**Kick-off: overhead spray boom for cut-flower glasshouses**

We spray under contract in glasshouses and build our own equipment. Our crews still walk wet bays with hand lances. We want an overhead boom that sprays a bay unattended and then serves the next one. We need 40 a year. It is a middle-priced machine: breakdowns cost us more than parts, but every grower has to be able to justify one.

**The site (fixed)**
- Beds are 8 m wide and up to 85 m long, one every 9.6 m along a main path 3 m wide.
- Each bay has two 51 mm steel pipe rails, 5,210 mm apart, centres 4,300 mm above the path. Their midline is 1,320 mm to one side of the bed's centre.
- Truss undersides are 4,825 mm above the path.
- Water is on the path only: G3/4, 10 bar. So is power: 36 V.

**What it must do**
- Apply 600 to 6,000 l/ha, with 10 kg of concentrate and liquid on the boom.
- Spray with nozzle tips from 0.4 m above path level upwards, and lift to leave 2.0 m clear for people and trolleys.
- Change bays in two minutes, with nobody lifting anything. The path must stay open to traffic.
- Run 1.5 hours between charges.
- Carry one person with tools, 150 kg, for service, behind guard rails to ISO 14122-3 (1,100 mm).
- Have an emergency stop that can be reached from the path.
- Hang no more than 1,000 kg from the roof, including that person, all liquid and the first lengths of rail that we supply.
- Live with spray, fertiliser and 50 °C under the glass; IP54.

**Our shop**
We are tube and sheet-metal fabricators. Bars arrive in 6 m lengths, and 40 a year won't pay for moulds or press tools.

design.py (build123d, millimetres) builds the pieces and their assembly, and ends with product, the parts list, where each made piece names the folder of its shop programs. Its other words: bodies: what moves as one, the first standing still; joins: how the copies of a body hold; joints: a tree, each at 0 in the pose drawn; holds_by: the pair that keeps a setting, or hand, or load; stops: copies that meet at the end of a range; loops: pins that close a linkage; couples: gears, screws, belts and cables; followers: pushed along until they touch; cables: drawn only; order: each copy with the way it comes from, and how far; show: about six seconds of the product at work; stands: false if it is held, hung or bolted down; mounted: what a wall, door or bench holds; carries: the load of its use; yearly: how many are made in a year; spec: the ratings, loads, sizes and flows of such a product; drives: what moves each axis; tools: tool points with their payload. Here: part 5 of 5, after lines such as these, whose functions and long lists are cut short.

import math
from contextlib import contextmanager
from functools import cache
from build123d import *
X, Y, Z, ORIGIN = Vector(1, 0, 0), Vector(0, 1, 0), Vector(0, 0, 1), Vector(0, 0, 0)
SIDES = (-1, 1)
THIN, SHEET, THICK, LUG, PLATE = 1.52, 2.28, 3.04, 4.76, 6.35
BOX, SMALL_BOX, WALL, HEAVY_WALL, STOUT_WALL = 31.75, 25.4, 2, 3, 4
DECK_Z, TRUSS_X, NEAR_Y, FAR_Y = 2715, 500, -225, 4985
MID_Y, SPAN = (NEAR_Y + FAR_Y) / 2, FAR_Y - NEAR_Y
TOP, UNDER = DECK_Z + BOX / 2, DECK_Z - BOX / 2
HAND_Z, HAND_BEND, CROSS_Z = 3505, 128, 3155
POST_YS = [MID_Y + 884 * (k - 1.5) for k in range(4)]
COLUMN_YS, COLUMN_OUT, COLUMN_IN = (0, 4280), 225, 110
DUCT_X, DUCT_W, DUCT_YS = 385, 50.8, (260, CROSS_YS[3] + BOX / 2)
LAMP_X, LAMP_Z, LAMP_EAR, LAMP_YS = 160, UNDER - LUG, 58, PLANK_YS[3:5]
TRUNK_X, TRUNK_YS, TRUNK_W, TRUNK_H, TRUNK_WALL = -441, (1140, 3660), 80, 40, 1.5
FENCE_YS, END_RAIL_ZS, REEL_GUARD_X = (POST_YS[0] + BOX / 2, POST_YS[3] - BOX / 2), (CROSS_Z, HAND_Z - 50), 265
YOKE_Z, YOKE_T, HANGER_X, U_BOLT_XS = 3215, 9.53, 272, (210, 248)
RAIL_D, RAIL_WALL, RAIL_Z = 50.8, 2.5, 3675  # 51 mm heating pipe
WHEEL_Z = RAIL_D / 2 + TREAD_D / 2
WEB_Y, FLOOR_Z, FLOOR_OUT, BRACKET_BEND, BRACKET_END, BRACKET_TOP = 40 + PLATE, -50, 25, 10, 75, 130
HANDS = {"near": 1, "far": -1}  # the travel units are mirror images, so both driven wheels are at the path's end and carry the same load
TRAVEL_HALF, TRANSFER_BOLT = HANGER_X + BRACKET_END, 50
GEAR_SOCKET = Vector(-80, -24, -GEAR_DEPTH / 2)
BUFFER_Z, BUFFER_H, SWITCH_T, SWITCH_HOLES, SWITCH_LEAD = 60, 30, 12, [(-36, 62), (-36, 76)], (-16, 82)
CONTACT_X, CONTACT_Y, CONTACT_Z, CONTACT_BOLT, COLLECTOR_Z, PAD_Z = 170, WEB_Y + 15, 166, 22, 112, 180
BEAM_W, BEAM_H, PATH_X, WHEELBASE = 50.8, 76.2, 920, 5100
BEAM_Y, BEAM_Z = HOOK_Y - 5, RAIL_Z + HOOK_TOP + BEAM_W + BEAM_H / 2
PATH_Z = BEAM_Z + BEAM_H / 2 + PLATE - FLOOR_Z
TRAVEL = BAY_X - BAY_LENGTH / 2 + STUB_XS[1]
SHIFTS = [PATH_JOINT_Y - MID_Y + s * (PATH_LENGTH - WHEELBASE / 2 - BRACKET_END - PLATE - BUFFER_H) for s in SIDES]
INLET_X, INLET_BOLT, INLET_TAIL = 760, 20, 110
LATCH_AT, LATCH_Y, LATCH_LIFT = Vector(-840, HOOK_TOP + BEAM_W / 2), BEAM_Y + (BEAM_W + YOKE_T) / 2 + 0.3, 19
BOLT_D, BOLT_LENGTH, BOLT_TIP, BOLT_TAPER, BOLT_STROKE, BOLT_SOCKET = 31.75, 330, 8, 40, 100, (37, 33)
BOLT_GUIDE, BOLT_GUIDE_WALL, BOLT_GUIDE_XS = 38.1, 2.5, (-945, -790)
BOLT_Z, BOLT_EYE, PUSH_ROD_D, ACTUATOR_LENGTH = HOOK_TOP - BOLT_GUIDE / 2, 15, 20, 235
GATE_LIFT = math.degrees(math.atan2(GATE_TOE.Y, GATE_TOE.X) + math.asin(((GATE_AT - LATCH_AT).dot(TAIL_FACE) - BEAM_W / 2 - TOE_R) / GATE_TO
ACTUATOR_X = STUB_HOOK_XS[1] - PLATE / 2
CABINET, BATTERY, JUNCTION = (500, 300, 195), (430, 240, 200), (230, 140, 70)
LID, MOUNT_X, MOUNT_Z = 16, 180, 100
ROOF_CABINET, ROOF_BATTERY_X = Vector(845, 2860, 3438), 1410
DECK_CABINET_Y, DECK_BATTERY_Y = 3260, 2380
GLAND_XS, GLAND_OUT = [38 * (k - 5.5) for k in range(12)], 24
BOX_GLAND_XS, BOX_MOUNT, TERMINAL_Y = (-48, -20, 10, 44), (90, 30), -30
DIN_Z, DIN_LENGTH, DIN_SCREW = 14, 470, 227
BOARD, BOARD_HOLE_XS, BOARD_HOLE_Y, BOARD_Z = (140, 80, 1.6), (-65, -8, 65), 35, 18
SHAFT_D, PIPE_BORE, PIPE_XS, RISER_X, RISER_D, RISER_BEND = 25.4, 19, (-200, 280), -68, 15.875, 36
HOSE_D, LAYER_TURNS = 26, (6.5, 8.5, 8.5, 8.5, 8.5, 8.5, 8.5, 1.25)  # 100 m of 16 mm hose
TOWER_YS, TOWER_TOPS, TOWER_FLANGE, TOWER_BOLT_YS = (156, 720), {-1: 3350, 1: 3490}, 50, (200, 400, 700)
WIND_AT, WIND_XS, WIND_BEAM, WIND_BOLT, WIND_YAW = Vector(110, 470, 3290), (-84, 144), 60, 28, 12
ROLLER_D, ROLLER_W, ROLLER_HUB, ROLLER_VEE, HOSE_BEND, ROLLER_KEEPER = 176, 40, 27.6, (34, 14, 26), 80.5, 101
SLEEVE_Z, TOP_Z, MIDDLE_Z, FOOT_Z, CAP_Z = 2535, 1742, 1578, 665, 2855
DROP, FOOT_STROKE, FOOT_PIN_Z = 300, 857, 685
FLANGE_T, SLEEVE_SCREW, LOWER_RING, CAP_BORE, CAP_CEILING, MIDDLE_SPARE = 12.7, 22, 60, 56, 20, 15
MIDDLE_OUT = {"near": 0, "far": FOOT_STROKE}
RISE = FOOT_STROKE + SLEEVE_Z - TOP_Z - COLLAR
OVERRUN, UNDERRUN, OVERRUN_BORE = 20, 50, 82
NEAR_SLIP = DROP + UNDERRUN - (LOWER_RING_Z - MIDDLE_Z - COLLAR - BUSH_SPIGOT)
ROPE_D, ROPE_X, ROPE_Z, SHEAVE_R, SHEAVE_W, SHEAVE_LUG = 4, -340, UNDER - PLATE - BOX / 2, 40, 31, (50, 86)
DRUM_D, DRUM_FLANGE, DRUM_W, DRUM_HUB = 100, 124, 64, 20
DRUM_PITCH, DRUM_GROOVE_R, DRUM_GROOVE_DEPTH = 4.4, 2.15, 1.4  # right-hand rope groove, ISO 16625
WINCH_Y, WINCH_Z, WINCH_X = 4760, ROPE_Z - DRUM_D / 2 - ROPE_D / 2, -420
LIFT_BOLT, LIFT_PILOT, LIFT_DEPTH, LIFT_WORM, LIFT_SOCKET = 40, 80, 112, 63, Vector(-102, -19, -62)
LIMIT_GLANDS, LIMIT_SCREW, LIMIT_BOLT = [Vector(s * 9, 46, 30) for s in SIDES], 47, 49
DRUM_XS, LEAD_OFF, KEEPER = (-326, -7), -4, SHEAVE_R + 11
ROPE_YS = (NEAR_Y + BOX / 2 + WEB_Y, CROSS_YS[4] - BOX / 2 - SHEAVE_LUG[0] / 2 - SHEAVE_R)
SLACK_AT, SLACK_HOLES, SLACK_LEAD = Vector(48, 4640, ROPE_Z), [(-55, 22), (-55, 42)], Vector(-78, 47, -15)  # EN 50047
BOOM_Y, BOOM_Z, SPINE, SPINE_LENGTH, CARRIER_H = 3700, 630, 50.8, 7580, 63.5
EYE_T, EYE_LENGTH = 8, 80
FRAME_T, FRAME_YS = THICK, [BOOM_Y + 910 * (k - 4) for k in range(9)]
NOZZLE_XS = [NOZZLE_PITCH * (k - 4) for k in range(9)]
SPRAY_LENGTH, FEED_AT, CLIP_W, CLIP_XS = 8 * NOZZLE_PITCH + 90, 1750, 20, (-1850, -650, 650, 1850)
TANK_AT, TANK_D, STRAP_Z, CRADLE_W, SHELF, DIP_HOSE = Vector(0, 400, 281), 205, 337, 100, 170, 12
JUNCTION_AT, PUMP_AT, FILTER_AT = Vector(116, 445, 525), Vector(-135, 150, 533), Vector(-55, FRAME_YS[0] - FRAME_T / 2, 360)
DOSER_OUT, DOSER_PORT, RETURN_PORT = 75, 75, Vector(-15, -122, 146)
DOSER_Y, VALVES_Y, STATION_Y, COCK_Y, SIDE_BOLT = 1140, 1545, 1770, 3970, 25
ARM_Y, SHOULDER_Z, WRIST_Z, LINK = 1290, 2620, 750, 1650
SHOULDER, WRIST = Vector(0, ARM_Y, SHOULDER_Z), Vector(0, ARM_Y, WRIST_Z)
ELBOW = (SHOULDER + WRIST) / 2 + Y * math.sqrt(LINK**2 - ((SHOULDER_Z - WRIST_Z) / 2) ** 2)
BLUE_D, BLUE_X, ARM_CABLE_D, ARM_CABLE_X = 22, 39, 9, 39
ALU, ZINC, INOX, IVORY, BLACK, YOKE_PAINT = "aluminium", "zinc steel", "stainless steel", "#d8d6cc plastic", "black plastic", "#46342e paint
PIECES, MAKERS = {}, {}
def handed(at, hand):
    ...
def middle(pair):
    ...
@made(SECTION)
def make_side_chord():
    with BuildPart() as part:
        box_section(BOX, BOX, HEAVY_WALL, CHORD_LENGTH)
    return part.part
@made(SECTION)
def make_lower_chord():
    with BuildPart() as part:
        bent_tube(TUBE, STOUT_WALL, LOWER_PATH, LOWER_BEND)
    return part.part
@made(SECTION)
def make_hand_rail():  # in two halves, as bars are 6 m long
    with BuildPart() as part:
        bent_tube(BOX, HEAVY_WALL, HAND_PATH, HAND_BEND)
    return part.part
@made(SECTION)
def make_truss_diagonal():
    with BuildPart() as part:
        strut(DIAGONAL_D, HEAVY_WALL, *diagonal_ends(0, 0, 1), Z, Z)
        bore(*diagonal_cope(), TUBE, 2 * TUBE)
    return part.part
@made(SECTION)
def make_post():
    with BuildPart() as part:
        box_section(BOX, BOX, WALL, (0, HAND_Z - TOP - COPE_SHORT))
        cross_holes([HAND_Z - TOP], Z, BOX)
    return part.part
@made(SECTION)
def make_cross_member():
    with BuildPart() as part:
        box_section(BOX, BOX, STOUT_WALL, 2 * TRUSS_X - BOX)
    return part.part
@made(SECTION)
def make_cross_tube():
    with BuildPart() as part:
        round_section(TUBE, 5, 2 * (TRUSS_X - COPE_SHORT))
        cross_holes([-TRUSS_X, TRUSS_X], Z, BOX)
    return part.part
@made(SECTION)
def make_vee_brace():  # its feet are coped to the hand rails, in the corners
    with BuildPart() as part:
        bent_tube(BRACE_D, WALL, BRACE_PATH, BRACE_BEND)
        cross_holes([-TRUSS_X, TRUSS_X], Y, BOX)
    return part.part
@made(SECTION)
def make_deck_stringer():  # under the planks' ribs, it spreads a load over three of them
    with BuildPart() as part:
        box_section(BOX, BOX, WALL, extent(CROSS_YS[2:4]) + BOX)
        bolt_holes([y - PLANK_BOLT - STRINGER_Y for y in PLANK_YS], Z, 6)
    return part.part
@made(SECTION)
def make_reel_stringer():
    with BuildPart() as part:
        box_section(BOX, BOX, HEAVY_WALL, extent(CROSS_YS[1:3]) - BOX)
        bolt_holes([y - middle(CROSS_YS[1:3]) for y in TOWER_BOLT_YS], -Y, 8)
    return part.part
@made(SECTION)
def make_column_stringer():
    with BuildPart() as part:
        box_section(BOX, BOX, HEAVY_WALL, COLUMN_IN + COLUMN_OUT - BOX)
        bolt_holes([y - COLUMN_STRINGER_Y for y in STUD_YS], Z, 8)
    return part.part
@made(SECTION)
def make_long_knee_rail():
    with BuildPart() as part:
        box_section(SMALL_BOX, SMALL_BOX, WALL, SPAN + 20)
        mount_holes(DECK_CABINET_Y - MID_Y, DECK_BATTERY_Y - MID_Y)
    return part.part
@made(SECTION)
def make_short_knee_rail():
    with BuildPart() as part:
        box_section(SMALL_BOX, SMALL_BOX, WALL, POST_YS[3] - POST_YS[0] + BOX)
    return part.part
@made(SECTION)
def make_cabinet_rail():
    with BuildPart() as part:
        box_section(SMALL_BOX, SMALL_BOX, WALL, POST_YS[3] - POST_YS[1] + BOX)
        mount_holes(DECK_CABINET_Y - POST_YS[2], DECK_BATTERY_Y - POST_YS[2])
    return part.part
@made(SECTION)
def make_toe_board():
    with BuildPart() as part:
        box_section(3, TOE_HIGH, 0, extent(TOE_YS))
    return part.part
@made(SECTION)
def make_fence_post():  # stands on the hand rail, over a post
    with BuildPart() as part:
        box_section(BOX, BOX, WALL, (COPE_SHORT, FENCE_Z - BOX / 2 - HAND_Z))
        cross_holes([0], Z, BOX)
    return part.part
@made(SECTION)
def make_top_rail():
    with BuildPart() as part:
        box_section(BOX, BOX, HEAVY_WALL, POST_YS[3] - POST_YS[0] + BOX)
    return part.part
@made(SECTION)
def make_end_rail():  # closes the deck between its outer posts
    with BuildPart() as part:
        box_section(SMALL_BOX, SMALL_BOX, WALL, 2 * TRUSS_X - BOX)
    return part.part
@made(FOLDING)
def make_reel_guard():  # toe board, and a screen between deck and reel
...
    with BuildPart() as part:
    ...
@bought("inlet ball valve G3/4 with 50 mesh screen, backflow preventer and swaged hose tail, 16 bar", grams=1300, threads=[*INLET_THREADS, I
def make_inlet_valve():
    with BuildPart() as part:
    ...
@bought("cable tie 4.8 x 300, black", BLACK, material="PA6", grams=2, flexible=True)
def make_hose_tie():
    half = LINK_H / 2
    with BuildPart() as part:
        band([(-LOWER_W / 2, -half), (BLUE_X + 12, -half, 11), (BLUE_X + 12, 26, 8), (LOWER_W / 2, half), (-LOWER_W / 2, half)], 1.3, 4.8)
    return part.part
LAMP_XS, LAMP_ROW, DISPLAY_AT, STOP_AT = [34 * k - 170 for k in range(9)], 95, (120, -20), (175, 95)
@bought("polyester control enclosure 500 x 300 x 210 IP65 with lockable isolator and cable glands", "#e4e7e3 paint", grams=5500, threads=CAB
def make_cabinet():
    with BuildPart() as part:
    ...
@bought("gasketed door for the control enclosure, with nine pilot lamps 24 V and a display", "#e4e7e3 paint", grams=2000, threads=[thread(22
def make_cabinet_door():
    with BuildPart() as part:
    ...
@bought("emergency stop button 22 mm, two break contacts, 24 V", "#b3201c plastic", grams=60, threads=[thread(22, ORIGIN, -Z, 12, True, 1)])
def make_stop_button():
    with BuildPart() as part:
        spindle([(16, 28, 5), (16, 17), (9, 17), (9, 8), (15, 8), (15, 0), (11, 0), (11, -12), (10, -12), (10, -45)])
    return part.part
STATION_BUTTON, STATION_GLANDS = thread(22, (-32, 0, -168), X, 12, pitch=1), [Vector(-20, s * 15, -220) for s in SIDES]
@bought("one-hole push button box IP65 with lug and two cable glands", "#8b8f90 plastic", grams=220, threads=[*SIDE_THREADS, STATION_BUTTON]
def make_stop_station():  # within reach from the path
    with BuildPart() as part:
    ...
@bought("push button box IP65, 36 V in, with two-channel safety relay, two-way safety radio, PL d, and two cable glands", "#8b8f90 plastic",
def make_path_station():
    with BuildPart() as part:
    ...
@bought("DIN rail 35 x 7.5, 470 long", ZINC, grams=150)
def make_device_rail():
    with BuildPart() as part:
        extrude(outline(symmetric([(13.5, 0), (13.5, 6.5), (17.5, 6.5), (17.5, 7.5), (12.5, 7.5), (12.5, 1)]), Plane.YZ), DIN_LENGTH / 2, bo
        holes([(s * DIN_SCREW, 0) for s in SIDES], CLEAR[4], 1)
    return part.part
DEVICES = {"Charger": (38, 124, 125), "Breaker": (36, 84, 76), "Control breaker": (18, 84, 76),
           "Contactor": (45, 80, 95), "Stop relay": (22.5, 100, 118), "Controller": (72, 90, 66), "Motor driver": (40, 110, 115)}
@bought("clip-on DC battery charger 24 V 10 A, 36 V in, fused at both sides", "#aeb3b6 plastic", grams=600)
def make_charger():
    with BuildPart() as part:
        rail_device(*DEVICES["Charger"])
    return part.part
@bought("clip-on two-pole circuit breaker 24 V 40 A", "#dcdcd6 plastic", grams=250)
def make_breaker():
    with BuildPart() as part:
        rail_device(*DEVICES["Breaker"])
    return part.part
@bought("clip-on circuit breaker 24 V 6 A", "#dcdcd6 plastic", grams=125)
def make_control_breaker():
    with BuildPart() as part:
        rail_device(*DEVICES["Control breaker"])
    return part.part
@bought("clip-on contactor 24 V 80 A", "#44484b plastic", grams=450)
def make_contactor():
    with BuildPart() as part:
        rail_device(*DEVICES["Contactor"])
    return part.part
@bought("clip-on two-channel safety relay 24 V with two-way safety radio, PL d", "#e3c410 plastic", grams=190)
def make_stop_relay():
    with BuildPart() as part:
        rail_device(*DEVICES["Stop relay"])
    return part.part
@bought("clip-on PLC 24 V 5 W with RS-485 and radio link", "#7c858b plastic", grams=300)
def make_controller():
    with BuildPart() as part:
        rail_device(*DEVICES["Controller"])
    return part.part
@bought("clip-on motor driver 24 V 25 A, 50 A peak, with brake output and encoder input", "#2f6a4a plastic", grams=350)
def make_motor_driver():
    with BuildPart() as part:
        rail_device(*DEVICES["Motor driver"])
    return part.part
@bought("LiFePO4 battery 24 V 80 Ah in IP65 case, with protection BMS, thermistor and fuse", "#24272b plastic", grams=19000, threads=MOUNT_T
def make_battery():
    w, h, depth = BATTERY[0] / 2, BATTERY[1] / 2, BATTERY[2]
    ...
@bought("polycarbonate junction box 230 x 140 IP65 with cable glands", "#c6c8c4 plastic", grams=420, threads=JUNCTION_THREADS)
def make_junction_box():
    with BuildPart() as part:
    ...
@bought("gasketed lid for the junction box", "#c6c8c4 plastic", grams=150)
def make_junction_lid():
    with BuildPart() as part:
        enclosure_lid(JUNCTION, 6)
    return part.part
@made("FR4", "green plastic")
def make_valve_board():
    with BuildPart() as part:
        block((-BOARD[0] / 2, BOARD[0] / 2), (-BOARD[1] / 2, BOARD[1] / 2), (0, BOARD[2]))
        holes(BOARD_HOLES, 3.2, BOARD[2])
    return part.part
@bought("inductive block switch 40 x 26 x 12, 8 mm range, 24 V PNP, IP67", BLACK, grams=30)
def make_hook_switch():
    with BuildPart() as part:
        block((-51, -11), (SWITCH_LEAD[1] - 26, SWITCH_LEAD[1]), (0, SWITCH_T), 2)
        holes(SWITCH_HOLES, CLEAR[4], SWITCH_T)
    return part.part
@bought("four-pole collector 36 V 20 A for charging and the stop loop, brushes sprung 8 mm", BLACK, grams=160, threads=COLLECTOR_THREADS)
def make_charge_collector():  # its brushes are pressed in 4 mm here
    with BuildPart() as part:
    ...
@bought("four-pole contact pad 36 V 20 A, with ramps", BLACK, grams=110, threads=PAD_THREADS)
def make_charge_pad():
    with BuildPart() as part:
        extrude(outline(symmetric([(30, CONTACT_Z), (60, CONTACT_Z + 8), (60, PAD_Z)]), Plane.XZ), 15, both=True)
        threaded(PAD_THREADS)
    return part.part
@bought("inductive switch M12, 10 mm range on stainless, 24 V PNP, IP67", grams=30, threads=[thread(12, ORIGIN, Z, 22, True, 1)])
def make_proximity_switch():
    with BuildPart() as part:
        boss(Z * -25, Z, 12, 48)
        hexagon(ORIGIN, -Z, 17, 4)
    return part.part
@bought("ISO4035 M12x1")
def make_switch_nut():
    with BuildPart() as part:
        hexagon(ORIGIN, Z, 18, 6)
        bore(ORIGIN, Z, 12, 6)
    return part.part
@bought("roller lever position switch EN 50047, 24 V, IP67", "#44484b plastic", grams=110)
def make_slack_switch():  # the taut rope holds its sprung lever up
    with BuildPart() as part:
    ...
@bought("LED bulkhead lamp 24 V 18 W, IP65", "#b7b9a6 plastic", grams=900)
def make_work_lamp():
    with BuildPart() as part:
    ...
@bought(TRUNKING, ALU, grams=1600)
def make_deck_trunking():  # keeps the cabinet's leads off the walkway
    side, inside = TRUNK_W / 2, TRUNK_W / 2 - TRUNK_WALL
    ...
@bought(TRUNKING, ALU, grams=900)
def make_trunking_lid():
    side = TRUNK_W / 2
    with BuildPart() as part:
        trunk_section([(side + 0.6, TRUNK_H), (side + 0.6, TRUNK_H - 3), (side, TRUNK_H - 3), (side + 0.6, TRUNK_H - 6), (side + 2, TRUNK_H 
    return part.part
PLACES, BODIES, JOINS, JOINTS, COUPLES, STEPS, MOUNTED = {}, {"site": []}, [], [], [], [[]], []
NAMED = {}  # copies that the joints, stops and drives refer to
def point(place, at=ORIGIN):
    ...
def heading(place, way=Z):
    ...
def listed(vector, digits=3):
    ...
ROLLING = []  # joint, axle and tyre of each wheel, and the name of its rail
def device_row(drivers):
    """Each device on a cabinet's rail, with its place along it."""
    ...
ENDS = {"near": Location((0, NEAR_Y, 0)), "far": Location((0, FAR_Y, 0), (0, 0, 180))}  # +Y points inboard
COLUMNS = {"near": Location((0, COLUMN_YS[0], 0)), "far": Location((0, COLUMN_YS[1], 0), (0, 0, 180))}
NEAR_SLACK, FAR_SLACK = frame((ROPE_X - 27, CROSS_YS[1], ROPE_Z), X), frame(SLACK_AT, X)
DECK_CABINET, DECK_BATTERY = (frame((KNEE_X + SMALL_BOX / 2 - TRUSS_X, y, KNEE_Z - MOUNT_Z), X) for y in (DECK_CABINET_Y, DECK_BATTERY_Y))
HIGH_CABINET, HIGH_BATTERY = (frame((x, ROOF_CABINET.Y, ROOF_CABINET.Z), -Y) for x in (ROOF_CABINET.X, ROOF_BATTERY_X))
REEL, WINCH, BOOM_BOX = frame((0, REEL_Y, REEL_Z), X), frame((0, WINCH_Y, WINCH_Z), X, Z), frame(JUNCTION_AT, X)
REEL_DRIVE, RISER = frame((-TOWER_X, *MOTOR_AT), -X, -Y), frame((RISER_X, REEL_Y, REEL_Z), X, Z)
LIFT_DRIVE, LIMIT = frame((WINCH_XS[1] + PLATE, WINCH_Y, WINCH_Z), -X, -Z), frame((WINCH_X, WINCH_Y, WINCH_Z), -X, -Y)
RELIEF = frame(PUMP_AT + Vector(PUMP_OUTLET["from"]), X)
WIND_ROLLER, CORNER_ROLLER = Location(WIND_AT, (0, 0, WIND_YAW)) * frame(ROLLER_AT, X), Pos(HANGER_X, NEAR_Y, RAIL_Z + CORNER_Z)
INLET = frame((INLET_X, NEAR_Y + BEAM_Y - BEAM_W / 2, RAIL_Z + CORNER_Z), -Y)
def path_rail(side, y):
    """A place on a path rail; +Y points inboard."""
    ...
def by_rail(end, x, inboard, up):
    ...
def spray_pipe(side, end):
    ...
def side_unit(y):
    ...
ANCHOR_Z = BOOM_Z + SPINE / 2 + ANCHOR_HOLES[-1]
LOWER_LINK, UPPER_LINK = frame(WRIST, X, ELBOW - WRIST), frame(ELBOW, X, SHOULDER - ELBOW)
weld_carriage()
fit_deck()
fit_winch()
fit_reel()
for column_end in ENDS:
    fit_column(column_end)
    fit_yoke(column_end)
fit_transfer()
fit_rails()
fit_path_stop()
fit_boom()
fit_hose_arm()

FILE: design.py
def copies(name):
    return [place * MAKERS[name]() for place in PLACES[name]]


# ---------------------------------------------------------------- hoses, ropes and cables
CABLES = []
POWER_D, SIGNAL_D, WIRE_D, FEED_HOSE_D, SUCTION_D = 9, 5, 4, 13, 7
CABLE, GREY_CABLE, ORANGE, BLUE = "black rubber", "#8d9092 plastic", "#d9860b plastic", "#1d3f8f plastic"
ON_DECK, IN_DUCT = TOP + SHEET + 7, UNDER - SMALL_BOX / 2


def run(body, d, *corners, radius=None):
    """Points and directions along straight stretches, with bends of 3.3 diameters between them."""
    corners = [Vector(c) for c in corners]
    ways = [(b - a).normalized() for a, b in zip(corners, corners[1:])]
    points = [(corners[0], ways[0])]
    for corner, before, after in zip(corners[1:], ways, ways[1:]):
        reach = max((radius or 3.3 * d) * math.tan(math.radians(before.get_angle(after) / 2)), d)
        points += [(corner - before * reach, before), (corner + after * reach, after)]
    return [[body, listed(at, 1), listed(way)] for at, way in [*points, (corners[-1], ways[-1])]]


def cable(d, finish, *runs):
    CABLES.append({"d": d, "finish": finish, "through": [p for stretch in runs for p in stretch]})


def terminal(cabinet, device, side, depth=30, aside=0):
    name, x = device
    return point(cabinet, (x + aside, side * DEVICES[name][1] / 2, DIN_Z + depth))


def outgoing(cabinet, body, device, gland, d, *corners, aside=0):
    """A cable from a device's lower terminals, through a gland and on along corners."""
    start = terminal(cabinet, device, -1, min(DEVICES[device[0]][2] - 26, CABINET[2] / 2 - DIN_Z), aside)
    inside = point(cabinet, (GLAND_XS[gland], 5 - CABINET[1] / 2, CABINET[2] / 2))
    corners = [(inside.X, inside.Y, Vector(corners[0]).Z), *corners] if corners else [inside - Z * (GLAND_OUT + 5)]
    return [[body, listed(start, 1), listed(-Z)], *run(body, d, inside, *corners)]


def wire_cabinet(cabinet, battery, body, drivers):
    charger, breaker, control_breaker, contactor, relay, controller, *motors = device_row(drivers)
    pairs = [(charger, breaker, 20), (breaker, contactor, 20), (relay, contactor, 40), (breaker, control_breaker, 45), (control_breaker, controller, 10), (control_breaker, relay, 30), (relay, controller, 20),
             (contactor, motors[0], 60), (controller, motors[0], 30), *[(a, b, 45) for a, b in zip(motors, motors[1:])]]
    for a, b, depth in pairs:
        toward = math.copysign(4, b[1] - a[1]) * (abs(b[1] - a[1]) > 36)
        start, end = terminal(cabinet, a, 1, depth, toward), terminal(cabinet, b, 1, depth, -toward)
        top = point(cabinet, Y * 90).Z
        cable(WIRE_D, CABLE, run(body, WIRE_D, start, (start.X, start.Y, top), (end.X, end.Y, top), end))
    button = [point(cabinet, at) for at in ((*STOP_AT, CABINET[2] + LID - 45), (*STOP_AT, DIN_Z + 85), (relay[1], STOP_AT[1], DIN_Z + 85))]
    cable(WIRE_D, CABLE, run(body, WIRE_D, *button, terminal(cabinet, relay, 1, 85)))
    pole = point(battery, (0, -BATTERY[1] / 2 - GLAND_OUT, BATTERY[2] / 2))
    aside = point(cabinet, (GLAND_XS[1] + math.copysign(120, (pole - point(cabinet)).dot(heading(cabinet, X))), -BATTERY[1] / 2 - GLAND_OUT - 70, 140))
    cable(11, CABLE, outgoing(cabinet, body, breaker, 1, 11, aside, pole - Z * 70, pole))
    return charger, relay, controller, motors


def motor_socket(joint, at=GEAR_SOCKET, hand=1):
    return point(next(axle for name, axle, *_ in ROLLING if name == joint), handed(at, hand))


def up_the_hanger(end, side, low, *beyond):
    """Up a corner of the carriage, beside a hanger and inboard of the corner roller, to corners measured from its rail."""
    x = HANGER_X + 38
    way = [(450, 24, low), (450, 24, CROSS_Z + 45), (x, -24, CROSS_Z + 45), (x, -24, RAIL_Z - 230), (x, 105, RAIL_Z - 150), (x, 105, RAIL_Z + beyond[0][2])]
    return [point(ENDS[end], handed(at, side)) for at in (*way, *[Vector(at) + Z * RAIL_Z for at in beyond])]


def to_travel_motor(end, low):
    below = (HANGER_X + GEAR_SOCKET.X, WEB_Y - GEAR_SOCKET.Z, WHEEL_Z + GEAR_SOCKET.Y - 60)
    return [*up_the_hanger(end, HANDS[end], low, below), motor_socket(f"{end} drive wheel", hand=HANDS[end])]


def switch_lead(rail, half, joint, body, hand=1):
    """From the switch on a drop hook, over its bracket, to the gearmotor's terminal box."""
    x, (y, z), over = hand * (half - SWITCH_T / 2), SWITCH_LEAD, BRACKET_TOP + 10
    way = [point(rail, (x, *at)) for at in ((y, z), (y, over), (160, over), (160, WHEEL_Z))]
    cable(WIRE_D, CABLE, run(body, WIRE_D, *way, *[motor_socket(joint, (GEAR_SOCKET.X, 0, out), hand) for out in (WEB_Y - 160, GEAR_SOCKET.Z - 18)]))


def along_arm(x, beside):
    def stretch(body, link):
        return [[body, listed(point(link, (s, beside, x)), 1), listed(heading(link, -X))] for s in (LINK - 170, 150)]

    return stretch("shoulder", UPPER_LINK) + stretch("elbow", LOWER_LINK)


def box_lead(gland, d, *corners):
    """Into the boom's box from below, up to the board's terminals."""
    inside = point(BOOM_BOX, (BOX_GLAND_XS[gland], 3 - JUNCTION[1] / 2, JUNCTION[2] / 2))
    board = point(BOOM_BOX, (BOX_GLAND_XS[gland], TERMINAL_Y, BOARD_Z + BOARD[2] + d / 2 + 1))
    return [*run("boom", d, *corners, (inside.X, inside.Y, Vector(corners[-1]).Z), inside), ["boom", listed(board, 1), listed(Z)]]


def lay_carriage_cables():
    body, turn_y, gap_y, upper = "carriage", DUCT_YS[1] + 90, FENCE_YS[0] + 15, TOP + SHEET + 26
    charger, relay, controller, motors = wire_cabinet(DECK_CABINET, DECK_BATTERY, body, 4)
    lanes = {gland: TRUNK_X + x for gland, x in {0: -32, 2: -25, 7: -19, 8: -11, 9: -1, 10: 9, 11: 19, 3: 19, 4: 9, 5: 1, 6: -7}.items()}

    def lead(device, gland, d, y, *corners, **more):
        """Into the trunking under the cabinet, and along it to y; leads to the far end lie on top."""
        z, entry = upper if y > DECK_CABINET_Y else ON_DECK, DECK_CABINET_Y + GLAND_XS[gland]
        return outgoing(DECK_CABINET, body, device, gland, d, (lanes[gland], entry, z), (lanes[gland], y, z), *corners, **more)

    def motor_lead(k, x, *corners):
        """It crosses the planks beyond the end rail."""
        y = POST_YS[3] + 180 - 15 * k
        cable(POWER_D, CABLE, lead(motors[k], 8 + k, POWER_D, y, (TRUNK_X + 200, y, ON_DECK), (x, y, ON_DECK), *corners))

    def through_duct(lane):
        return [lane, (lane, DUCT_YS[1] - 200, ON_DECK), (lane, turn_y, ON_DECK + 12), (lane, turn_y, IN_DUCT)]

    reel, lift, wind = point(REEL_DRIVE, REEL_SOCKET), point(LIFT_DRIVE, LIFT_SOCKET), WIND_SOCKET + Vector(0, WIND_AT.Y, WIND_AT.Z)
    motor_lead(0, 290, (290, lift.Y + 70, ON_DECK), lift + Y * 70, lift)
    motor_lead(1, *through_duct(DUCT_X - 10), (DUCT_X - 10, 138, IN_DUCT), (-222, 138, IN_DUCT - 4), (-222, 138, reel.Z - 34), reel - Z * 34, reel)
    motor_lead(2, *through_duct(DUCT_X + 10), (DUCT_X + 10, 0, IN_DUCT), *to_travel_motor("near", IN_DUCT))
    motor_lead(3, 450, *to_travel_motor("far", ON_DECK))
    collector = up_the_hanger("far", 1, upper, (CONTACT_X + 75, CONTACT_Y, COLLECTOR_Z), (CONTACT_X + 35, CONTACT_Y, COLLECTOR_Z))
    cable(7, CABLE, lead(charger, 0, 7, FAR_Y - 100, *collector))
    cable(WIRE_D, CABLE, lead(relay, 2, WIRE_D, FAR_Y - 110, *[at + Vector(7, -7, 7) for at in collector[:-1]], collector[-1] + Vector(0, -7, 7), aside=-8))
    limits, near_slack, far_slack = [point(LIMIT, at) for at in LIMIT_GLANDS], point(NEAR_SLACK, Z * -25), point(FAR_SLACK, SLACK_LEAD)
    cable(SIGNAL_D, CABLE, lead(controller, 7, SIGNAL_D, WINCH_Y - 200, (limits[1].X, limits[1].Y, upper), limits[1], aside=27))
    cable(WIRE_D, CABLE, run(body, WIRE_D, far_slack, (far_slack.X, far_slack.Y, ON_DECK), (WINCH_X + 20, far_slack.Y, ON_DECK), (WINCH_X + 20, limits[0].Y, ON_DECK), (limits[0].X, limits[0].Y, ON_DECK), limits[0]))
    cable(WIRE_D, CABLE, lead(controller, 6, WIRE_D, gap_y - 4, (lanes[6], gap_y - 4, ROPE_Z), (lanes[6], near_slack.Y, ROPE_Z), near_slack, aside=9))
    cable(SIGNAL_D, CABLE, lead(controller, 5, SIGNAL_D, gap_y - 4, (lanes[5], gap_y - 4, IN_DUCT), (lanes[5], 1000, IN_DUCT), (wind.X, TOWER_YS[1], IN_DUCT),
                                (wind.X, TOWER_YS[1], wind.Z - 40), wind - Z * 40, wind, aside=-9))
    cable(SIGNAL_D, CABLE, lead(controller, 4, SIGNAL_D, gap_y - 9, (LAMP_X, gap_y - 9, ON_DECK), (LAMP_X, gap_y - 9, LAMP_Z - 9), (LAMP_X, middle(LAMP_YS) - 330, LAMP_Z - 9), aside=-27))
    arrives, leaves = [point(side_unit(STATION_Y), at) for at in STATION_GLANDS]
    cable(ARM_CABLE_D, BLUE,
          lead(relay, 3, ARM_CABLE_D, gap_y, (ARM_CABLE_X, gap_y, ON_DECK), (ARM_CABLE_X, gap_y, ROPE_Z - 6), (ARM_CABLE_X, ARM_Y - 90, ROPE_Z), aside=5),
          along_arm(ARM_CABLE_X, -17),
          run("boom", ARM_CABLE_D, (46, ARM_Y + 95, 790), (46, ARM_Y + 95, 725), (46, STATION_Y - 70, 640), (46, STATION_Y + 78, 540), arrives + Vector(0, 63, -35), arrives - Z * 35, arrives))
    cable(ARM_CABLE_D, BLUE, box_lead(3, ARM_CABLE_D, leaves, leaves - Z * 35, leaves + Vector(30, -63, -35), (75, STATION_Y - 78, 580), (56, 720, 580), (151, 590, 580), (151, 590, 360)))
    valves = Vector(30, VALVES_Y - 78, 563)
    cable(7, GREY_CABLE, box_lead(2, 7, valves, valves + X * 40, (70, 740, valves.Z), (151, 605, valves.Z), (151, 605, 343)))
    cable(SIGNAL_D, CABLE, box_lead(1, SIGNAL_D, valves + Y * 52, valves + Vector(54, 52, 0), (84, 745, valves.Z), (165, 618, valves.Z), (165, 618, 325)))
    pump = PUMP_AT + Vector(0, 72, 42)
    cable(7, CABLE, box_lead(0, 7, pump, pump + Y * 75, (165, pump.Y + 75, pump.Z), (165, pump.Y + 75, 360)))
    for end, at in ENDS.items():
        switch_lead(at * Pos(0, 0, RAIL_Z), TRAVEL_HALF, f"{end} drive wheel", body, HANDS[end])


def lay_transfer_cables():
    body, under, low, behind = "transfer", BEAM_Z - BEAM_H / 2 - 8, ROOF_CABINET.Z - 250, ROOF_CABINET.Y + 75
    charger, relay, _, motors = wire_cabinet(HIGH_CABINET, HIGH_BATTERY, body, 3)

    def lead(device, gland, d, x, *corners, **more):
        """Behind the cabinet and up to the frame's beams."""
        cable(d, CABLE, outgoing(HIGH_CABINET, body, device, gland, d, (x, behind, low), (x, behind, under), *corners, **more))

    for device, gland, side in zip(motors, (6, 7), ("right", "left")):
        x, socket = ROOF_CABINET.X + GLAND_XS[gland], motor_socket(f"{side} drive wheel")
        lead(device, gland, POWER_D, x, *[(x, socket.Y, under)] * (side == "left"), (socket.X, socket.Y, under), socket)
    for k, end in enumerate(ENDS):
        x, outboard = PATH_X + 23 + 7 * k, BEAM_Y - ACTUATOR_SOCKET.X
        way = [(x, 60, under - RAIL_Z), (x, 0, BOLT_Z), (x, outboard, BOLT_Z), (ACTUATOR_X - ACTUATOR_SOCKET.Z, outboard, BOLT_Z)]
        lead(motors[2], 9 + k, SIGNAL_D, x, *[by_rail(end, *at) for at in way], aside=16 * k - 8)
    cable(7, CABLE, outgoing(HIGH_CABINET, body, charger, 0, 7, aside=-8))  # the site's trailing supply joins here
    for s, device, gland, d in ((-1, charger, 2, 7), (1, relay, 4, WIRE_D)):
        x, pad = ROOF_CABINET.X - 60 + 12 * s, point(ENDS["far"], (CONTACT_X - 60, CONTACT_Y - 6 * s, RAIL_Z + CONTACT_Z + 10))
        lead(device, gland, d, x, (x, pad.Y, under), (pad.X + 150, pad.Y, under), pad + X * 50, pad, aside=8)
    for s, side in zip(SIDES, ("left", "right")):
        switch_lead(path_rail(s, MID_Y + WHEELBASE / 2), BRACKET_END, f"{side} drive wheel", body)


def round_about(body, place, radius, *angles):
    """Points of a hose that goes round a place's Z axis."""
    return [[body, listed(point(at, X * radius), 1), listed(heading(at, Y))] for at in [place * Rot(0, 0, angle) for angle in angles]]


def wind_hose():
    """From the riser, layer by layer to and fro; returns the point where the hose leaves the reel."""
    x, angle, wound = RISER_X + HOSE_D / 4, 180, [["reel", listed(point(RISER, RISER_PATH[-1]) - Y * COUPLING_TAIL, 1), listed(-Y)]]
    for layer, turns in enumerate(LAYER_TURNS):
        for _ in range(round(8 * turns)):
            wound += round_about("reel", REEL * Pos(0, 0, x), FIRST_LAYER + layer * HOSE_D, angle)
            x, angle = x + (-1) ** layer * HOSE_D / 8, angle + 45
    cable(HOSE_D, ORANGE, wound[:1], wound[1::2], wound[-1:])
    return ["carriage", *wound[-1][1:]]


def lay_hoses():
    body, swivel = "carriage", point(REEL, SWIVEL_OUTLET + Vector(REDUCER_TAIL, 0, PIPE_XS[1]))
    cable(HOSE_D, ORANGE, [wind_hose()], round_about("level wind", WIND_ROLLER, HOSE_BEND, 40, 82), round_about(body, CORNER_ROLLER, HOSE_BEND, 188, 229, 270),
          [["transfer", listed(point(INLET, INLET_AXIS - X * INLET_TAIL), 1), listed(X)]])
    port = Vector(-SPINE / 2 - DOSER_OUT, DOSER_Y, BOOM_Z - 60)
    inlet = port - Y * DOSER_PORT
    cable(BLUE_D, BLUE, run(body, BLUE_D, swivel, swivel + Y * 65, (swivel.X, 900, 2650), (swivel.X - 30, 1000, 2650), (BLUE_X + 4, 1130, 2650), (BLUE_X + 4, 1200, 2650)),
          along_arm(BLUE_X, 0), run("boom", BLUE_D, WRIST + Vector(50, 0, 22), (12, DOSER_Y + 45, 735), inlet + Vector(25, -80, 160), inlet - Y * 80, inlet))
    body = "boom"
    cable(16, BLUE, run(body, 16, port + Y * DOSER_PORT, port + Y * 110, (0, VALVES_Y - 170, BOOM_Z - 116), (0, VALVES_Y - 135, BOOM_Z - 116)))
    # Either the doser meters feed, or, with its knob at off, the pump meters crop protection
    dips, stem = [[TANK_AT + Vector(0, s * DIP_HOSE, z) for z in (6, 313)] for s in SIDES], port - Z * 160
    cable(SUCTION_D, IVORY, run(body, SUCTION_D, *dips[1], (-75, 440, TANK_AT.Z + 313), (-75, 560, TANK_AT.Z + 313), (-40, 900, stem.Z - 40), (-40, 1040, stem.Z - 40), stem - Z * 40, stem))
    ports, head = [FILTER_AT + Vector(s * 14, 30, 26) for s in SIDES], PUMP_AT + Vector(0, -138, 20)
    cable(SUCTION_D, IVORY, run(body, SUCTION_D, *dips[0], (-41, 260, TANK_AT.Z + 313), (-41, 260, 445), (-41, ports[1].Y, 445), ports[1]))
    cable(SUCTION_D, IVORY, run(body, SUCTION_D, ports[0], ports[0] + Z * 45, (-175, 110, 415), (-185, head.Y, 390), (head.X, head.Y, 390), head - Z * 120))
    outlet, spill, injector, elbow = point(RELIEF, RELIEF_OUTLET), point(RELIEF, RELIEF_RETURN), point(side_unit(VALVES_Y), INJECTOR), TANK_AT + RETURN_PORT
    cable(SUCTION_D, IVORY, run(body, SUCTION_D, outlet, outlet - Y * 32, (-180, -45, 500), (-180, 400, 500), (-95, FRAME_YS[1], 520), (-60, DOSER_Y, 520), injector - X * 35, injector))
    cable(SUCTION_D, IVORY, run(body, SUCTION_D, spill, spill - Z * 40, (-10, spill.Y, 415), elbow - Z * 35, elbow))
    for x, z in VALVE_OUTLETS:
        side, end = (1 if x > 0 else -1), (1 if z > VALVE_OUTLETS[0][1] else -1)
        feed = point(spray_pipe(side, end), (FEED_AT, 0, 40))
        way = [(x, VALVES_Y + 130, z)]
        for y in [y for y in FRAME_YS if VALVES_Y < y < feed.Y]:
            way += [(3 * x, y - 650, z + 60), (3 * x, y - 260, z + 60), (x, y - 40, z)] * (y > VALVES_Y + 700) + [(x, y + 30, z)]
        way += [(x, COCK_Y - 180, z + 14), *[(side * (SPINE / 2 + 25), COCK_Y + k * 85, BOOM_Z - 88) for k in SIDES]] * (end > 0)
        way += [(side * 90, feed.Y - 40, 525), (side * 185, feed.Y, 375), feed + Z * 90, feed]
        cock = Vector(SPINE / 2 + 25, COCK_Y, BOOM_Z - 88)
        for stretch in ([*way[:-5], cock - Y * 55], [cock + Y * 55, *way[-5:]]) if side > 0 and end > 0 else (way,):
            cable(FEED_HOSE_D, "#b5602a plastic", run(body, FEED_HOSE_D, *stretch))


def reeve_ropes():
    radius = (DRUM_D + ROPE_D) / 2
    for y, x in zip(ROPE_YS, [drum + LEAD_OFF for drum in DRUM_XS]):
        corners = [(0, y, ROPE_Z - 2 * SHEAVE_R), (0, y, ROPE_Z), (ROPE_X, y, ROPE_Z) if y == ROPE_YS[0] else (0, y + 2 * SHEAVE_R, ROPE_Z), (x, WINCH_Y, ROPE_Z)]
        wraps = [WINCH * Location((0, 0, x - DRUM_PITCH * k / 4), (0, 0, -90 * k)) for k in range(1, 19)]
        wound = [["carriage" if at is not wraps[-1] else "winch", listed(point(at, X * radius), 1), listed(heading(at, -Y))] for at in wraps]
        cable(ROPE_D, "#4a4a4a paint", [["boom", listed((0, y, ANCHOR_Z + EYE_LENGTH), 1), listed(Z)]], run("carriage", ROPE_D, *corners, radius=SHEAVE_R), wound)


lay_carriage_cables()
lay_transfer_cables()
lay_hoses()
reeve_ropes()

if __name__ == "__main__":
    assembly = Compound(children=[
        *copies("Side chord"),  # Side chord
        *copies("Lower chord"),  # Lower chord
        *copies("Hand rail"),  # Hand rail
        *copies("Truss diagonal"),  # Truss diagonal
        *copies("Post"),  # Post
        *copies("Cross member"),  # Cross member
        *copies("Cross tube"),  # Cross tube
        *copies("Vee brace"),  # Vee brace
        *copies("Deck stringer"),  # Deck stringer
        *copies("Reel stringer"),  # Reel stringer
        *copies("Column stringer"),  # Column stringer
        *copies("Long knee rail"),  # Long knee rail
        *copies("Short knee rail"),  # Short knee rail
        *copies("Cabinet rail"),  # Cabinet rail
        *copies("Toe board"),  # Toe board
        *copies("Fence post"),  # Fence post
        *copies("Top rail"),  # Top rail
        *copies("End rail"),  # End rail
        *copies("Reel guard"),  # Reel guard
        *copies("End board"),  # End board
        *copies("Cable duct"),  # Cable duct
        *copies("Deck plank"),  # Deck plank
        *copies("Deck ledge"),  # Deck ledge
        *copies("Spacer"),  # Spacer
        *copies("Lamp arm"),  # Lamp arm
        *copies("Switch tab"),  # Switch tab
        *copies("Slack tab"),  # Slack tab
        *copies("Yoke plate"),  # Yoke plate
        *copies("Yoke saddle"),  # Yoke saddle
        *copies("Hanger"),  # Hanger
        *copies("Travel bracket"),  # Travel bracket
        *copies("Far travel bracket"),  # Far travel bracket
        *copies("Drive bracket"),  # Drive bracket
        *copies("Idler bracket"),  # Idler bracket
        *copies("Drop hook"),  # Drop hook
        *copies("Hook seat"),  # Hook seat
        *copies("Tyre"),  # Tyre
        *copies("Drive hub"),  # Drive hub
        *copies("Idler wheel"),  # Idler wheel
        *copies("Stub axle"),  # Stub axle
        *copies("Side beam"),  # Side beam
        *copies("Cross beam"),  # Cross beam
        *copies("Rail stub"),  # Rail stub
        *copies("Bay rail"),  # Bay rail
        *copies("Path rail"),  # Path rail
        *copies("Rail spigot"),  # Rail spigot
        *copies("Rail hanger"),  # Rail hanger
        *copies("Guide hanger"),  # Guide hanger
        *copies("Bay hanger"),  # Bay hanger
        *copies("Mouth hanger"),  # Mouth hanger
        *copies("Gate beam"),  # Gate beam
        *copies("Rail latch"),  # Rail latch
        *copies("Bay gate"),  # Bay gate
        *copies("Gate paddle"),  # Gate paddle
        *copies("Bolt guide"),  # Bolt guide
        *copies("Lock bolt"),  # Lock bolt
        *copies("Inlet bracket"),  # Inlet bracket
        *copies("Pad arm"),  # Pad arm
        *copies("Cabinet post"),  # Cabinet post
        *copies("Cabinet bar"),  # Cabinet bar
        *copies("Battery strap"),  # Battery strap
        *copies("End stop"),  # End stop
        *copies("Stop post"),  # Stop post
        *copies("Post head"),  # Post head
        *copies("Left tower plate"),  # Left tower plate
        *copies("Right tower plate"),  # Right tower plate
        *copies("Tower roof"),  # Tower roof
        *copies("Roof doubler"),  # Roof doubler
        *copies("Tie bar"),  # Tie bar
        *copies("Tower angle"),  # Tower angle
        *copies("Roller bracket"),  # Roller bracket
        *copies("Corner axle"),  # Corner axle
        *copies("Hose roller"),  # Hose roller
        *copies("Corner roller"),  # Corner roller
        *copies("Reel pipe"),  # Reel pipe
        *copies("Reel stub"),  # Reel stub
        *copies("Reel riser"),  # Reel riser
        *copies("Reel disc"),  # Reel disc
        *copies("Reel core"),  # Reel core
        *copies("Reel spoke"),  # Reel spoke
        *copies("Reel rim"),  # Reel rim
        *copies("Reel pulley"),  # Reel pulley
        *copies("Motor pulley"),  # Motor pulley
        *copies("Belt guard"),  # Belt guard
        *copies("Guard back"),  # Guard back
        *copies("Guard spacer"),  # Guard spacer
        *copies("Sleeve"),  # Sleeve
        *copies("Sleeve flange"),  # Sleeve flange
        *copies("Top tube"),  # Top tube
        *copies("Middle tube"),  # Middle tube
        *copies("Far middle tube"),  # Far middle tube
        *copies("Foot tube"),  # Foot tube
        *copies("Far foot tube"),  # Far foot tube
        *copies("Sleeve bush"),  # Sleeve bush
        *copies("Upper bush"),  # Upper bush
        *copies("Lower bush"),  # Lower bush
        *copies("Upper stop ring"),  # Upper stop ring
        *copies("Lower stop ring"),  # Lower stop ring
        *copies("Column cap"),  # Column cap
        *copies("Sheave lug"),  # Sheave lug
        *copies("Corner strap"),  # Corner strap
        *copies("Sheave bridge"),  # Sheave bridge
        *copies("Sheave arm"),  # Sheave arm
        *copies("Sheave sleeve"),  # Sheave sleeve
        *copies("Sheave"),  # Sheave
        *copies("Winch bearing plate"),  # Winch bearing plate
        *copies("Winch motor plate"),  # Winch motor plate
        *copies("Winch shaft"),  # Winch shaft
        *copies("Rope drum"),  # Rope drum
        *copies("Arm post"),  # Arm post
        *copies("Upper link"),  # Upper link
        *copies("Lower link"),  # Lower link
        *copies("Link cheek"),  # Link cheek
        *copies("Wrist lug"),  # Wrist lug
        *copies("Pivot bush"),  # Pivot bush
        *copies("Top chord"),  # Top chord
        *copies("Chord extension"),  # Chord extension
        *copies("Carrier"),  # Carrier
        *copies("Rope anchor"),  # Rope anchor
        *copies("Boom frame"),  # Boom frame
        *copies("Frame saddle"),  # Frame saddle
        *copies("Base rail"),  # Base rail
        *copies("End bow"),  # End bow
        *copies("Boom diagonal"),  # Boom diagonal
        *copies("Left stay"),  # Left stay
        *copies("Right stay"),  # Right stay
        *copies("End lug"),  # End lug
        *copies("Strip angle"),  # Strip angle
        *copies("Drift strip"),  # Drift strip
        *copies("Spray pipe"),  # Spray pipe
        *copies("Tank cradle"),  # Tank cradle
        *copies("Cradle rib"),  # Cradle rib
        *copies("Boom leg"),  # Boom leg
        *copies("Box bracket"),  # Box bracket
        *copies("Pump bracket"),  # Pump bracket
        *copies("Filter bracket"),  # Filter bracket
        *copies("Rope keeper"),  # Rope keeper
        *copies("Hose keeper"),  # Hose keeper
        *copies("Deck crush tube"),  # Deck crush tube
        *copies("Cabinet crush tube"),  # Cabinet crush tube
        *copies("Valve crush tube"),  # Valve crush tube
        *copies("Stringer crush tube"),  # Stringer crush tube
        *copies("Chord crush tube"),  # Chord crush tube
        *copies("Carrier crush tube"),  # Carrier crush tube
        *copies("Beam crush tube"),  # Beam crush tube
        *copies("Bush screw"),  # Bush screw
        *copies("Set screw"),  # Set screw
        *copies("Short set screw"),  # Short set screw
        *copies("Bearing bolt"),  # Bearing bolt
        *copies("Rivet"),  # Rivet
        *copies("Washer"),  # Washer
        *copies("Flange washer"),  # Flange washer
        *copies("Bearing washer"),  # Bearing washer
        *copies("End washer"),  # End washer
        *copies("Long key"),  # Long key
        *copies("Short key"),  # Short key
        *copies("Winch key"),  # Winch key
        *copies("Spring pin"),  # Spring pin
        *copies("Shaft circlip"),  # Shaft circlip
        *copies("Bore circlip"),  # Bore circlip
        *copies("Bearing inner ring"),  # Bearing inner ring
        *copies("Bearing outer ring"),  # Bearing outer ring
        *copies("Pin clip"),  # Pin clip
        *copies("Shoulder pin"),  # Shoulder pin
        *copies("Elbow pin"),  # Elbow pin
        *copies("Long pin"),  # Long pin
        *copies("Foot pin"),  # Foot pin
        *copies("Bolt pin"),  # Bolt pin
        *copies("Wiper ring"),  # Wiper ring
        *copies("U bolt"),  # U bolt
        *copies("Eye bolt"),  # Eye bolt
        *copies("Rail insert"),  # Rail insert
        *copies("Buffer"),  # Buffer
        *copies("Knob"),  # Knob
        *copies("Rope eye"),  # Rope eye
        *copies("Leg plug"),  # Leg plug
        *copies("Small plug"),  # Small plug
        *copies("Large plug"),  # Large plug
        *copies("Travel gearmotor"),  # Travel gearmotor
        *copies("Travel output shaft"),  # Travel output shaft
        *copies("Far gearmotor"),  # Far gearmotor
        *copies("Far output shaft"),  # Far output shaft
        *copies("Lift gearmotor"),  # Lift gearmotor
        *copies("Lift output sleeve"),  # Lift output sleeve
        *copies("Level wind"),  # Level wind
        *copies("Wind slide"),  # Wind slide
        *copies("Bolt actuator"),  # Bolt actuator
        *copies("Actuator rod"),  # Actuator rod
        *copies("Reel gearmotor"),  # Reel gearmotor
        *copies("Reel motor cowl"),  # Reel motor cowl
        *copies("Reel motor shaft"),  # Reel motor shaft
        *copies("Belt"),  # Belt
        *copies("Flange bearing"),  # Flange bearing
        *copies("Flange bearing ring"),  # Flange bearing ring
        *copies("Limit switch"),  # Limit switch
        *copies("Limit switch rotor"),  # Limit switch rotor
        *copies("Swivel body"),  # Swivel body
        *copies("Swivel rotor"),  # Swivel rotor
        *copies("Pressure reducer"),  # Pressure reducer
        *copies("Hose coupling"),  # Hose coupling
        *copies("Nozzle body"),  # Nozzle body
        *copies("Nozzle cap"),  # Nozzle cap
        *copies("Feed saddle"),  # Feed saddle
        *copies("Pipe cap"),  # Pipe cap
        *copies("Pipe clip"),  # Pipe clip
        *copies("Tank"),  # Tank
        *copies("Tank strap"),  # Tank strap
        *copies("Pump housing"),  # Pump housing
        *copies("Pump head"),  # Pump head
        *copies("Pump motor"),  # Pump motor
        *copies("Pump cowl"),  # Pump cowl
        *copies("Relief valve"),  # Relief valve
        *copies("Filter head"),  # Filter head
        *copies("Filter bowl"),  # Filter bowl
        *copies("Doser body"),  # Doser body
        *copies("Doser dome"),  # Doser dome
        *copies("Valve bank"),  # Valve bank
        *copies("Section cock"),  # Section cock
        *copies("Inlet valve"),  # Inlet valve
        *copies("Hose tie"),  # Hose tie
        *copies("Cabinet"),  # Cabinet
        *copies("Cabinet door"),  # Cabinet door
        *copies("Stop button"),  # Stop button
        *copies("Stop station"),  # Stop station
        *copies("Path station"),  # Path station
        *copies("Device rail"),  # Device rail
        *copies("Charger"),  # Charger
        *copies("Breaker"),  # Breaker
        *copies("Control breaker"),  # Control breaker
        *copies("Contactor"),  # Contactor
        *copies("Stop relay"),  # Stop relay
        *copies("Controller"),  # Controller
        *copies("Motor driver"),  # Motor driver
        *copies("Battery"),  # Battery
        *copies("Junction box"),  # Junction box
        *copies("Junction lid"),  # Junction lid
        *copies("Valve board"),  # Valve board
        *copies("Hook switch"),  # Hook switch
        *copies("Charge collector"),  # Charge collector
        *copies("Charge pad"),  # Charge pad
        *copies("Proximity switch"),  # Proximity switch
        *copies("Switch nut"),  # Switch nut
        *copies("Slack switch"),  # Slack switch
        *copies("Work lamp"),  # Work lamp
        *copies("Deck trunking"),  # Deck trunking
        *copies("Trunking lid"),  # Trunking lid
        *copies("Screw M6x20"),  # Screw M6x20
        *copies("Nut M6"),  # Nut M6
        *copies("Screw M6x75"),  # Screw M6x75
        *copies("Screw M6x16"),  # Screw M6x16
        *copies("Screw M4x10"),  # Screw M4x10
        *copies("Screw M4x20"),  # Screw M4x20
        *copies("Screw M6x35"),  # Screw M6x35
        *copies("Screw M10x60"),  # Screw M10x60
        *copies("Nut M10"),  # Nut M10
        *copies("Screw M6x55"),  # Screw M6x55
        *copies("Screw M4x40"),  # Screw M4x40
        *copies("Nut M4"),  # Nut M4
        *copies("Screw M8x20"),  # Screw M8x20
        *copies("Nut M14"),  # Nut M14
        *copies("Screw M6x25"),  # Screw M6x25
        *copies("Screw M8x80"),  # Screw M8x80
        *copies("Nut M8"),  # Nut M8
        *copies("Screw M8x65"),  # Screw M8x65
        *copies("Screw M8x45"),  # Screw M8x45
        *copies("Screw M8x70"),  # Screw M8x70
        *copies("Screw M8x110"),  # Screw M8x110
        *copies("Nut M12"),  # Nut M12
        *copies("Screw M12x35"),  # Screw M12x35
        *copies("Screw M10x25"),  # Screw M10x25
        *copies("Screw M12x30"),  # Screw M12x30
        *copies("Screw M4x16"),  # Screw M4x16
        *copies("Screw M10x100"),  # Screw M10x100
        *copies("Screw M6x12"),  # Screw M6x12
        *copies("Screw M3x8"),  # Screw M3x8
        *copies("Screw M8x130"),  # Screw M8x130
        *copies("Screw M6x60"),  # Screw M6x60
    ])


def slide(name, on, moves, at, axis, low, high, **more):
    return {"name": name, "type": "slide", "on": on, "moves": moves, "at": listed(at), "axis": listed(axis), "range": [round(low, 2), round(high, 2)], **more}


def stop(joint, at, *between):
    return {"joint": joint, "at": round(at, 2), "between": list(between)}


TOP_STROKE = RISE - FOOT_STROKE + OVERRUN
WIND_ENDS = [x - WIND_AT.X for x in WIND_XS]
UNLOCKED, LOCKED = ({f"{end} bolt": at for end in ENDS} for at in (BOLT_STROKE, 0))
product = {
    "name": "Overhead greenhouse spray boom",
    "yearly": 40,
    "pieces": PIECES,
    "bodies": BODIES,
    "joins": JOINS,
    # The travel is 100 m, as the hose, and the bay change as long as the path; these ranges end with the first rail lengths
    "joints": [
        slide("bay change", "site", "transfer", (PATH_X, MID_Y, PATH_Z), Y, *SHIFTS, after=UNLOCKED),
        *[slide(f"{end} bolt", "transfer", f"{end} bolt", by_rail(end, middle(BOLT_GUIDE_XS), BEAM_Y, BOLT_Z), X, 0, BOLT_STROKE) for end in ENDS],
        slide("travel", "transfer", "carriage", (0, NEAR_Y, RAIL_Z), X, TRAVEL, 0),
        slide("level wind", "carriage", "level wind", WIND_AT, X, *WIND_ENDS),
        slide("lift", "carriage", "boom", (0, COLUMN_YS[0], MIDDLE_Z), Z, -DROP, RISE),
        *[slide(f"{end} top tube", "carriage", f"{end} top tube", point(at, Z * SLEEVE_Z), Z, 0, TOP_STROKE) for end, at in COLUMNS.items()],
        *[slide(f"{end} middle tube", f"{end} top tube", f"{end} middle tube", point(at, Z * TOP_Z), Z, 0 if MIDDLE_OUT[end] else -NEAR_SLIP, MIDDLE_OUT[end] + MIDDLE_SPARE,
                **({} if MIDDLE_OUT[end] else {"holds_by": [NAMED[end]["wiper"], NAMED[end]["middle_tube"]]})) for end, at in COLUMNS.items()],
        {"name": "shoulder", "type": "hinge", "on": "carriage", "moves": "shoulder", "at": listed(SHOULDER), "axis": listed(X)},
        {"name": "elbow", "type": "hinge", "on": "shoulder", "moves": "elbow", "at": listed(ELBOW), "axis": listed(X)},
        *JOINTS,
    ],
    "loops": [{"between": ["elbow", "boom"], "at": listed(WRIST), "axis": listed(X)}],
    "stops": [
        stop("bay change", SHIFTS[0], NAMED["right idler hooks"][0], NAMED["right buffers"][0]),
        stop("bay change", SHIFTS[1], NAMED["right drive wheel hooks"][1], NAMED["right buffers"][1]),
        stop("travel", TRAVEL, NAMED["near hooks"][0], NAMED["near bay buffer"]),
        stop("travel", 0, NAMED["near hooks"][1], NAMED["near home buffer"]),
        *[stop(f"{end} top tube", 0, NAMED[end]["cap"], NAMED[end]["seat"]) for end in COLUMNS],
        *[stop(f"{end} top tube", TOP_STROKE, NAMED[end]["upper_bush"], NAMED[end]["mouth"]) for end in COLUMNS],
        stop("near middle tube", -NEAR_SLIP, NAMED["near"]["upper_ring"], NAMED["near"]["upper_bush"]),
        stop("near middle tube", MIDDLE_SPARE, NAMED["near"]["middle_tube"], NAMED["near"]["cap"]),
        *[stop(f"{end} latch", -LATCH_LIFT, NAMED[f"{end} latch"], NAMED["side beams"][0]) for end in ENDS],
        *[stop(f"{end} gate", -GATE_LIFT, NAMED[f"{end} gate"], NAMED[f"{end} mouth"]) for end in ENDS],
        *[stop(f"{end} bolt", at, *NAMED[f"{end} actuator"][::-1]) for end in ENDS for at in (0, BOLT_STROKE)],
        *[stop("level wind", at, *NAMED["level wind"][::-1]) for at in WIND_ENDS],
    ],
    "followers": [
        *[{"joint": f"{end} gate", "between": [NAMED[f"{end} paddle"], NAMED[f"{end} bolt"]], "toward": -1} for end in ENDS],
        *[{"joint": f"{end} latch", "between": [NAMED[f"{end} latch"], NAMED[f"{end} gate"]], "toward": -1} for end in ENDS],
        # A wiper's drag is near its middle tube's weight, so the stages close in either order
        *[{"joint": f"{end} top tube", "between": [NAMED[end]["cap"], NAMED[end]["foot"]], "toward": -1} for end in COLUMNS],
        {"joint": "far middle tube", "between": [NAMED["far"]["lower_bush"], NAMED["carrier"]], "toward": -1},
    ],
    "couples": [
        *COUPLES,
        *[{"follows": joint, "drive": "travel" if "stub" in rail else "bay change", "between": [tyre, NAMED[rail]], "friction": True} for joint, axle, tyre, rail in ROLLING],
        {"follows": "winch", "drive": "lift", "ratio": round(-math.degrees(2 / (DRUM_D + ROPE_D)), 4), "cable": True},
    ],
    "drives": [
        # 1.7 N m x 15 x 0.8 on 100 mm treads, 93 rpm; each axis has a motor on both rails, of which one is named
        {"joint": "bay change", "by": NAMED["right drive wheel"], "rated": 800, "peak": 1600, "speed": 250, "brake": True},
        {"joint": "travel", "by": NAMED["near drive wheel"], "rated": 800, "peak": 1600, "speed": 490, "brake": True},
        # 2.5 N m x 75 x 0.5 on a rope radius of 52 mm; 18.7 rpm
        {"joint": "lift", "by": NAMED["winch"], "rated": 1800, "peak": 3000, "speed": 100, "brake": True},
        # 1.7 N m x 15 x 3.5, limited by the driver's current; 26 rpm is 500 mm/s of hose on the bare core
        {"joint": "reel", "by": NAMED["reel motor"], "rated": 45, "peak": 60, "speed": 157, "brake": True},
        # One hose diameter a turn of the reel is 11 mm/s
        {"joint": "level wind", "by": NAMED["level wind"], "rated": 300, "peak": 450, "speed": 25},
        *[{"joint": f"{end} bolt", "by": NAMED[f"{end} actuator"], "rated": 750, "peak": 750, "speed": 14} for end in ENDS],
    ],
    "tools": [{"on": "Top chord-1", "at": [0, BOOM_Y, BOOM_Z], "payload_kg": 10}],

    # Supply rails; there is no mains on board
    #   Charging, 36 V, 16 A: the site's trailing lead to the high cabinet, and on through pad and collector to the deck cabinet at home.
    #   Deck cabinet, 24 V: its 80 Ah battery and 10 A charger; a 40 A breaker with 6 mm2 leads, and a 6 A breaker for controls and small loads.
    #   High cabinet, 24 V: the same again, on the transfer frame.
    #   Isolator in each cabinet: between the 40 A breaker and all that it feeds, so the deck's also drops the deck relay; its leads aren't drawn.
    #   Drive rail in each cabinet, 24 V: behind the 80 A contactor, which its safety relay drops; the brakes then close.
    #   Boom and level wind, 24 V, 3.5 A: from the 6 A breaker through the deck safety relay's contacts, so a stop halts the pump and shuts the valves.
    #   Valve board: a 5 A fuse, and 5 V, 20 mA from its regulator.
    # Stop circuit: any of the four buttons stops everything
    #   The deck cabinet's button and the boom's, in two pairs of the blue arm cable, are in series on the deck relay; the high cabinet's is on its own relay.
    #   The path button is on the relay in its own box, which the site's 36 V feeds; further bays' buttons join it in series.
    #   Each relay drops the others by safety radio, and all drop if a link is lost.
    #   The high cabinet's contactor coil also runs through pad, collector and the deck relay: bolts and frame move only with the carriage at home.
    # Each motor has a driver of 25 A, 50 A peak, with its brake output and encoder input, and one 9 mm hybrid cable for all three
    #   Deck driver 1: lift motor, 19 A; like all the deck's leads, through the trunking.
    #   Deck driver 2: reel motor, 8 A; on through the duct and up the tower.
    #   Deck drivers 3 and 4: near and far travel motors, 13 A; up a hanger.
    #   High cabinet's drivers 1 and 2: right and left bay-change motors, 13 A; under the frame's beams.
    #   High cabinet's driver 3: both bolt actuators, 2 A each, whose end switches report locked and free; a 5 mm lead each.
    # Inputs and small loads
    #   Four hook switches, which count the rails' hangers: to the nearest motor's terminal box, and on in its cable to the controller.
    #   Winch limit switch with the far rope's slack switch, the near rope's slack switch and work lamp: a lead each to the deck controller.
    #   Level wind, with its own driver: a lead to the deck controller, which gears it to the reel's encoder.
    #   Four section valves (J2), pressure switch (J3) and metering pump (J4): a lead each to the valve board, which J1 links by RS-485.
    "cables": CABLES,
    "order": STEPS[0],
    "show": [
        {"move": {"lift": 1400, **UNLOCKED}, "seconds": 1.5},
        {"move": {"bay change": 2000}, "seconds": 1},
        {"move": {"bay change": 0}, "seconds": 1},
        {"move": {"lift": 0, **LOCKED}, "seconds": 1.2},
        {"move": {"travel": -2400, "reel": 380, "level wind": HOSE_D}, "seconds": 1.6},
        {"move": {"travel": 0, "reel": 0, "level wind": 0}, "seconds": 1.4},
    ],
    "carries": [{"on": ["Deck plank-3"], "newtons": 1500}],
    "stands": False,
    "mounted": MOUNTED,
    "spec": {
        "grams": 598000,
        "volts": 24,
        "ip": 54,
        "mates": [["Inlet valve-1", "G3/4"]],
        "flows": [{"of": "water", "bar": 3, "in": listed(point(spray_pipe(1, -1), (FEED_AT, 0, 36))), "out": listed(point(spray_pipe(1, -1), (NOZZLE_XS[-1], 0, -75))), "bore": 1.5}],
        "loads": [{"in": "Spray pipe-1", "bar": 6.5}, {"in": "Reel pipe-1", "bar": 16},
                  {"on": "Sheave sleeve-3", "newtons": 1600, "way": [0, 0.707, -0.707]}],  # both falls of the far rope at the lift's rated pull
    },
}
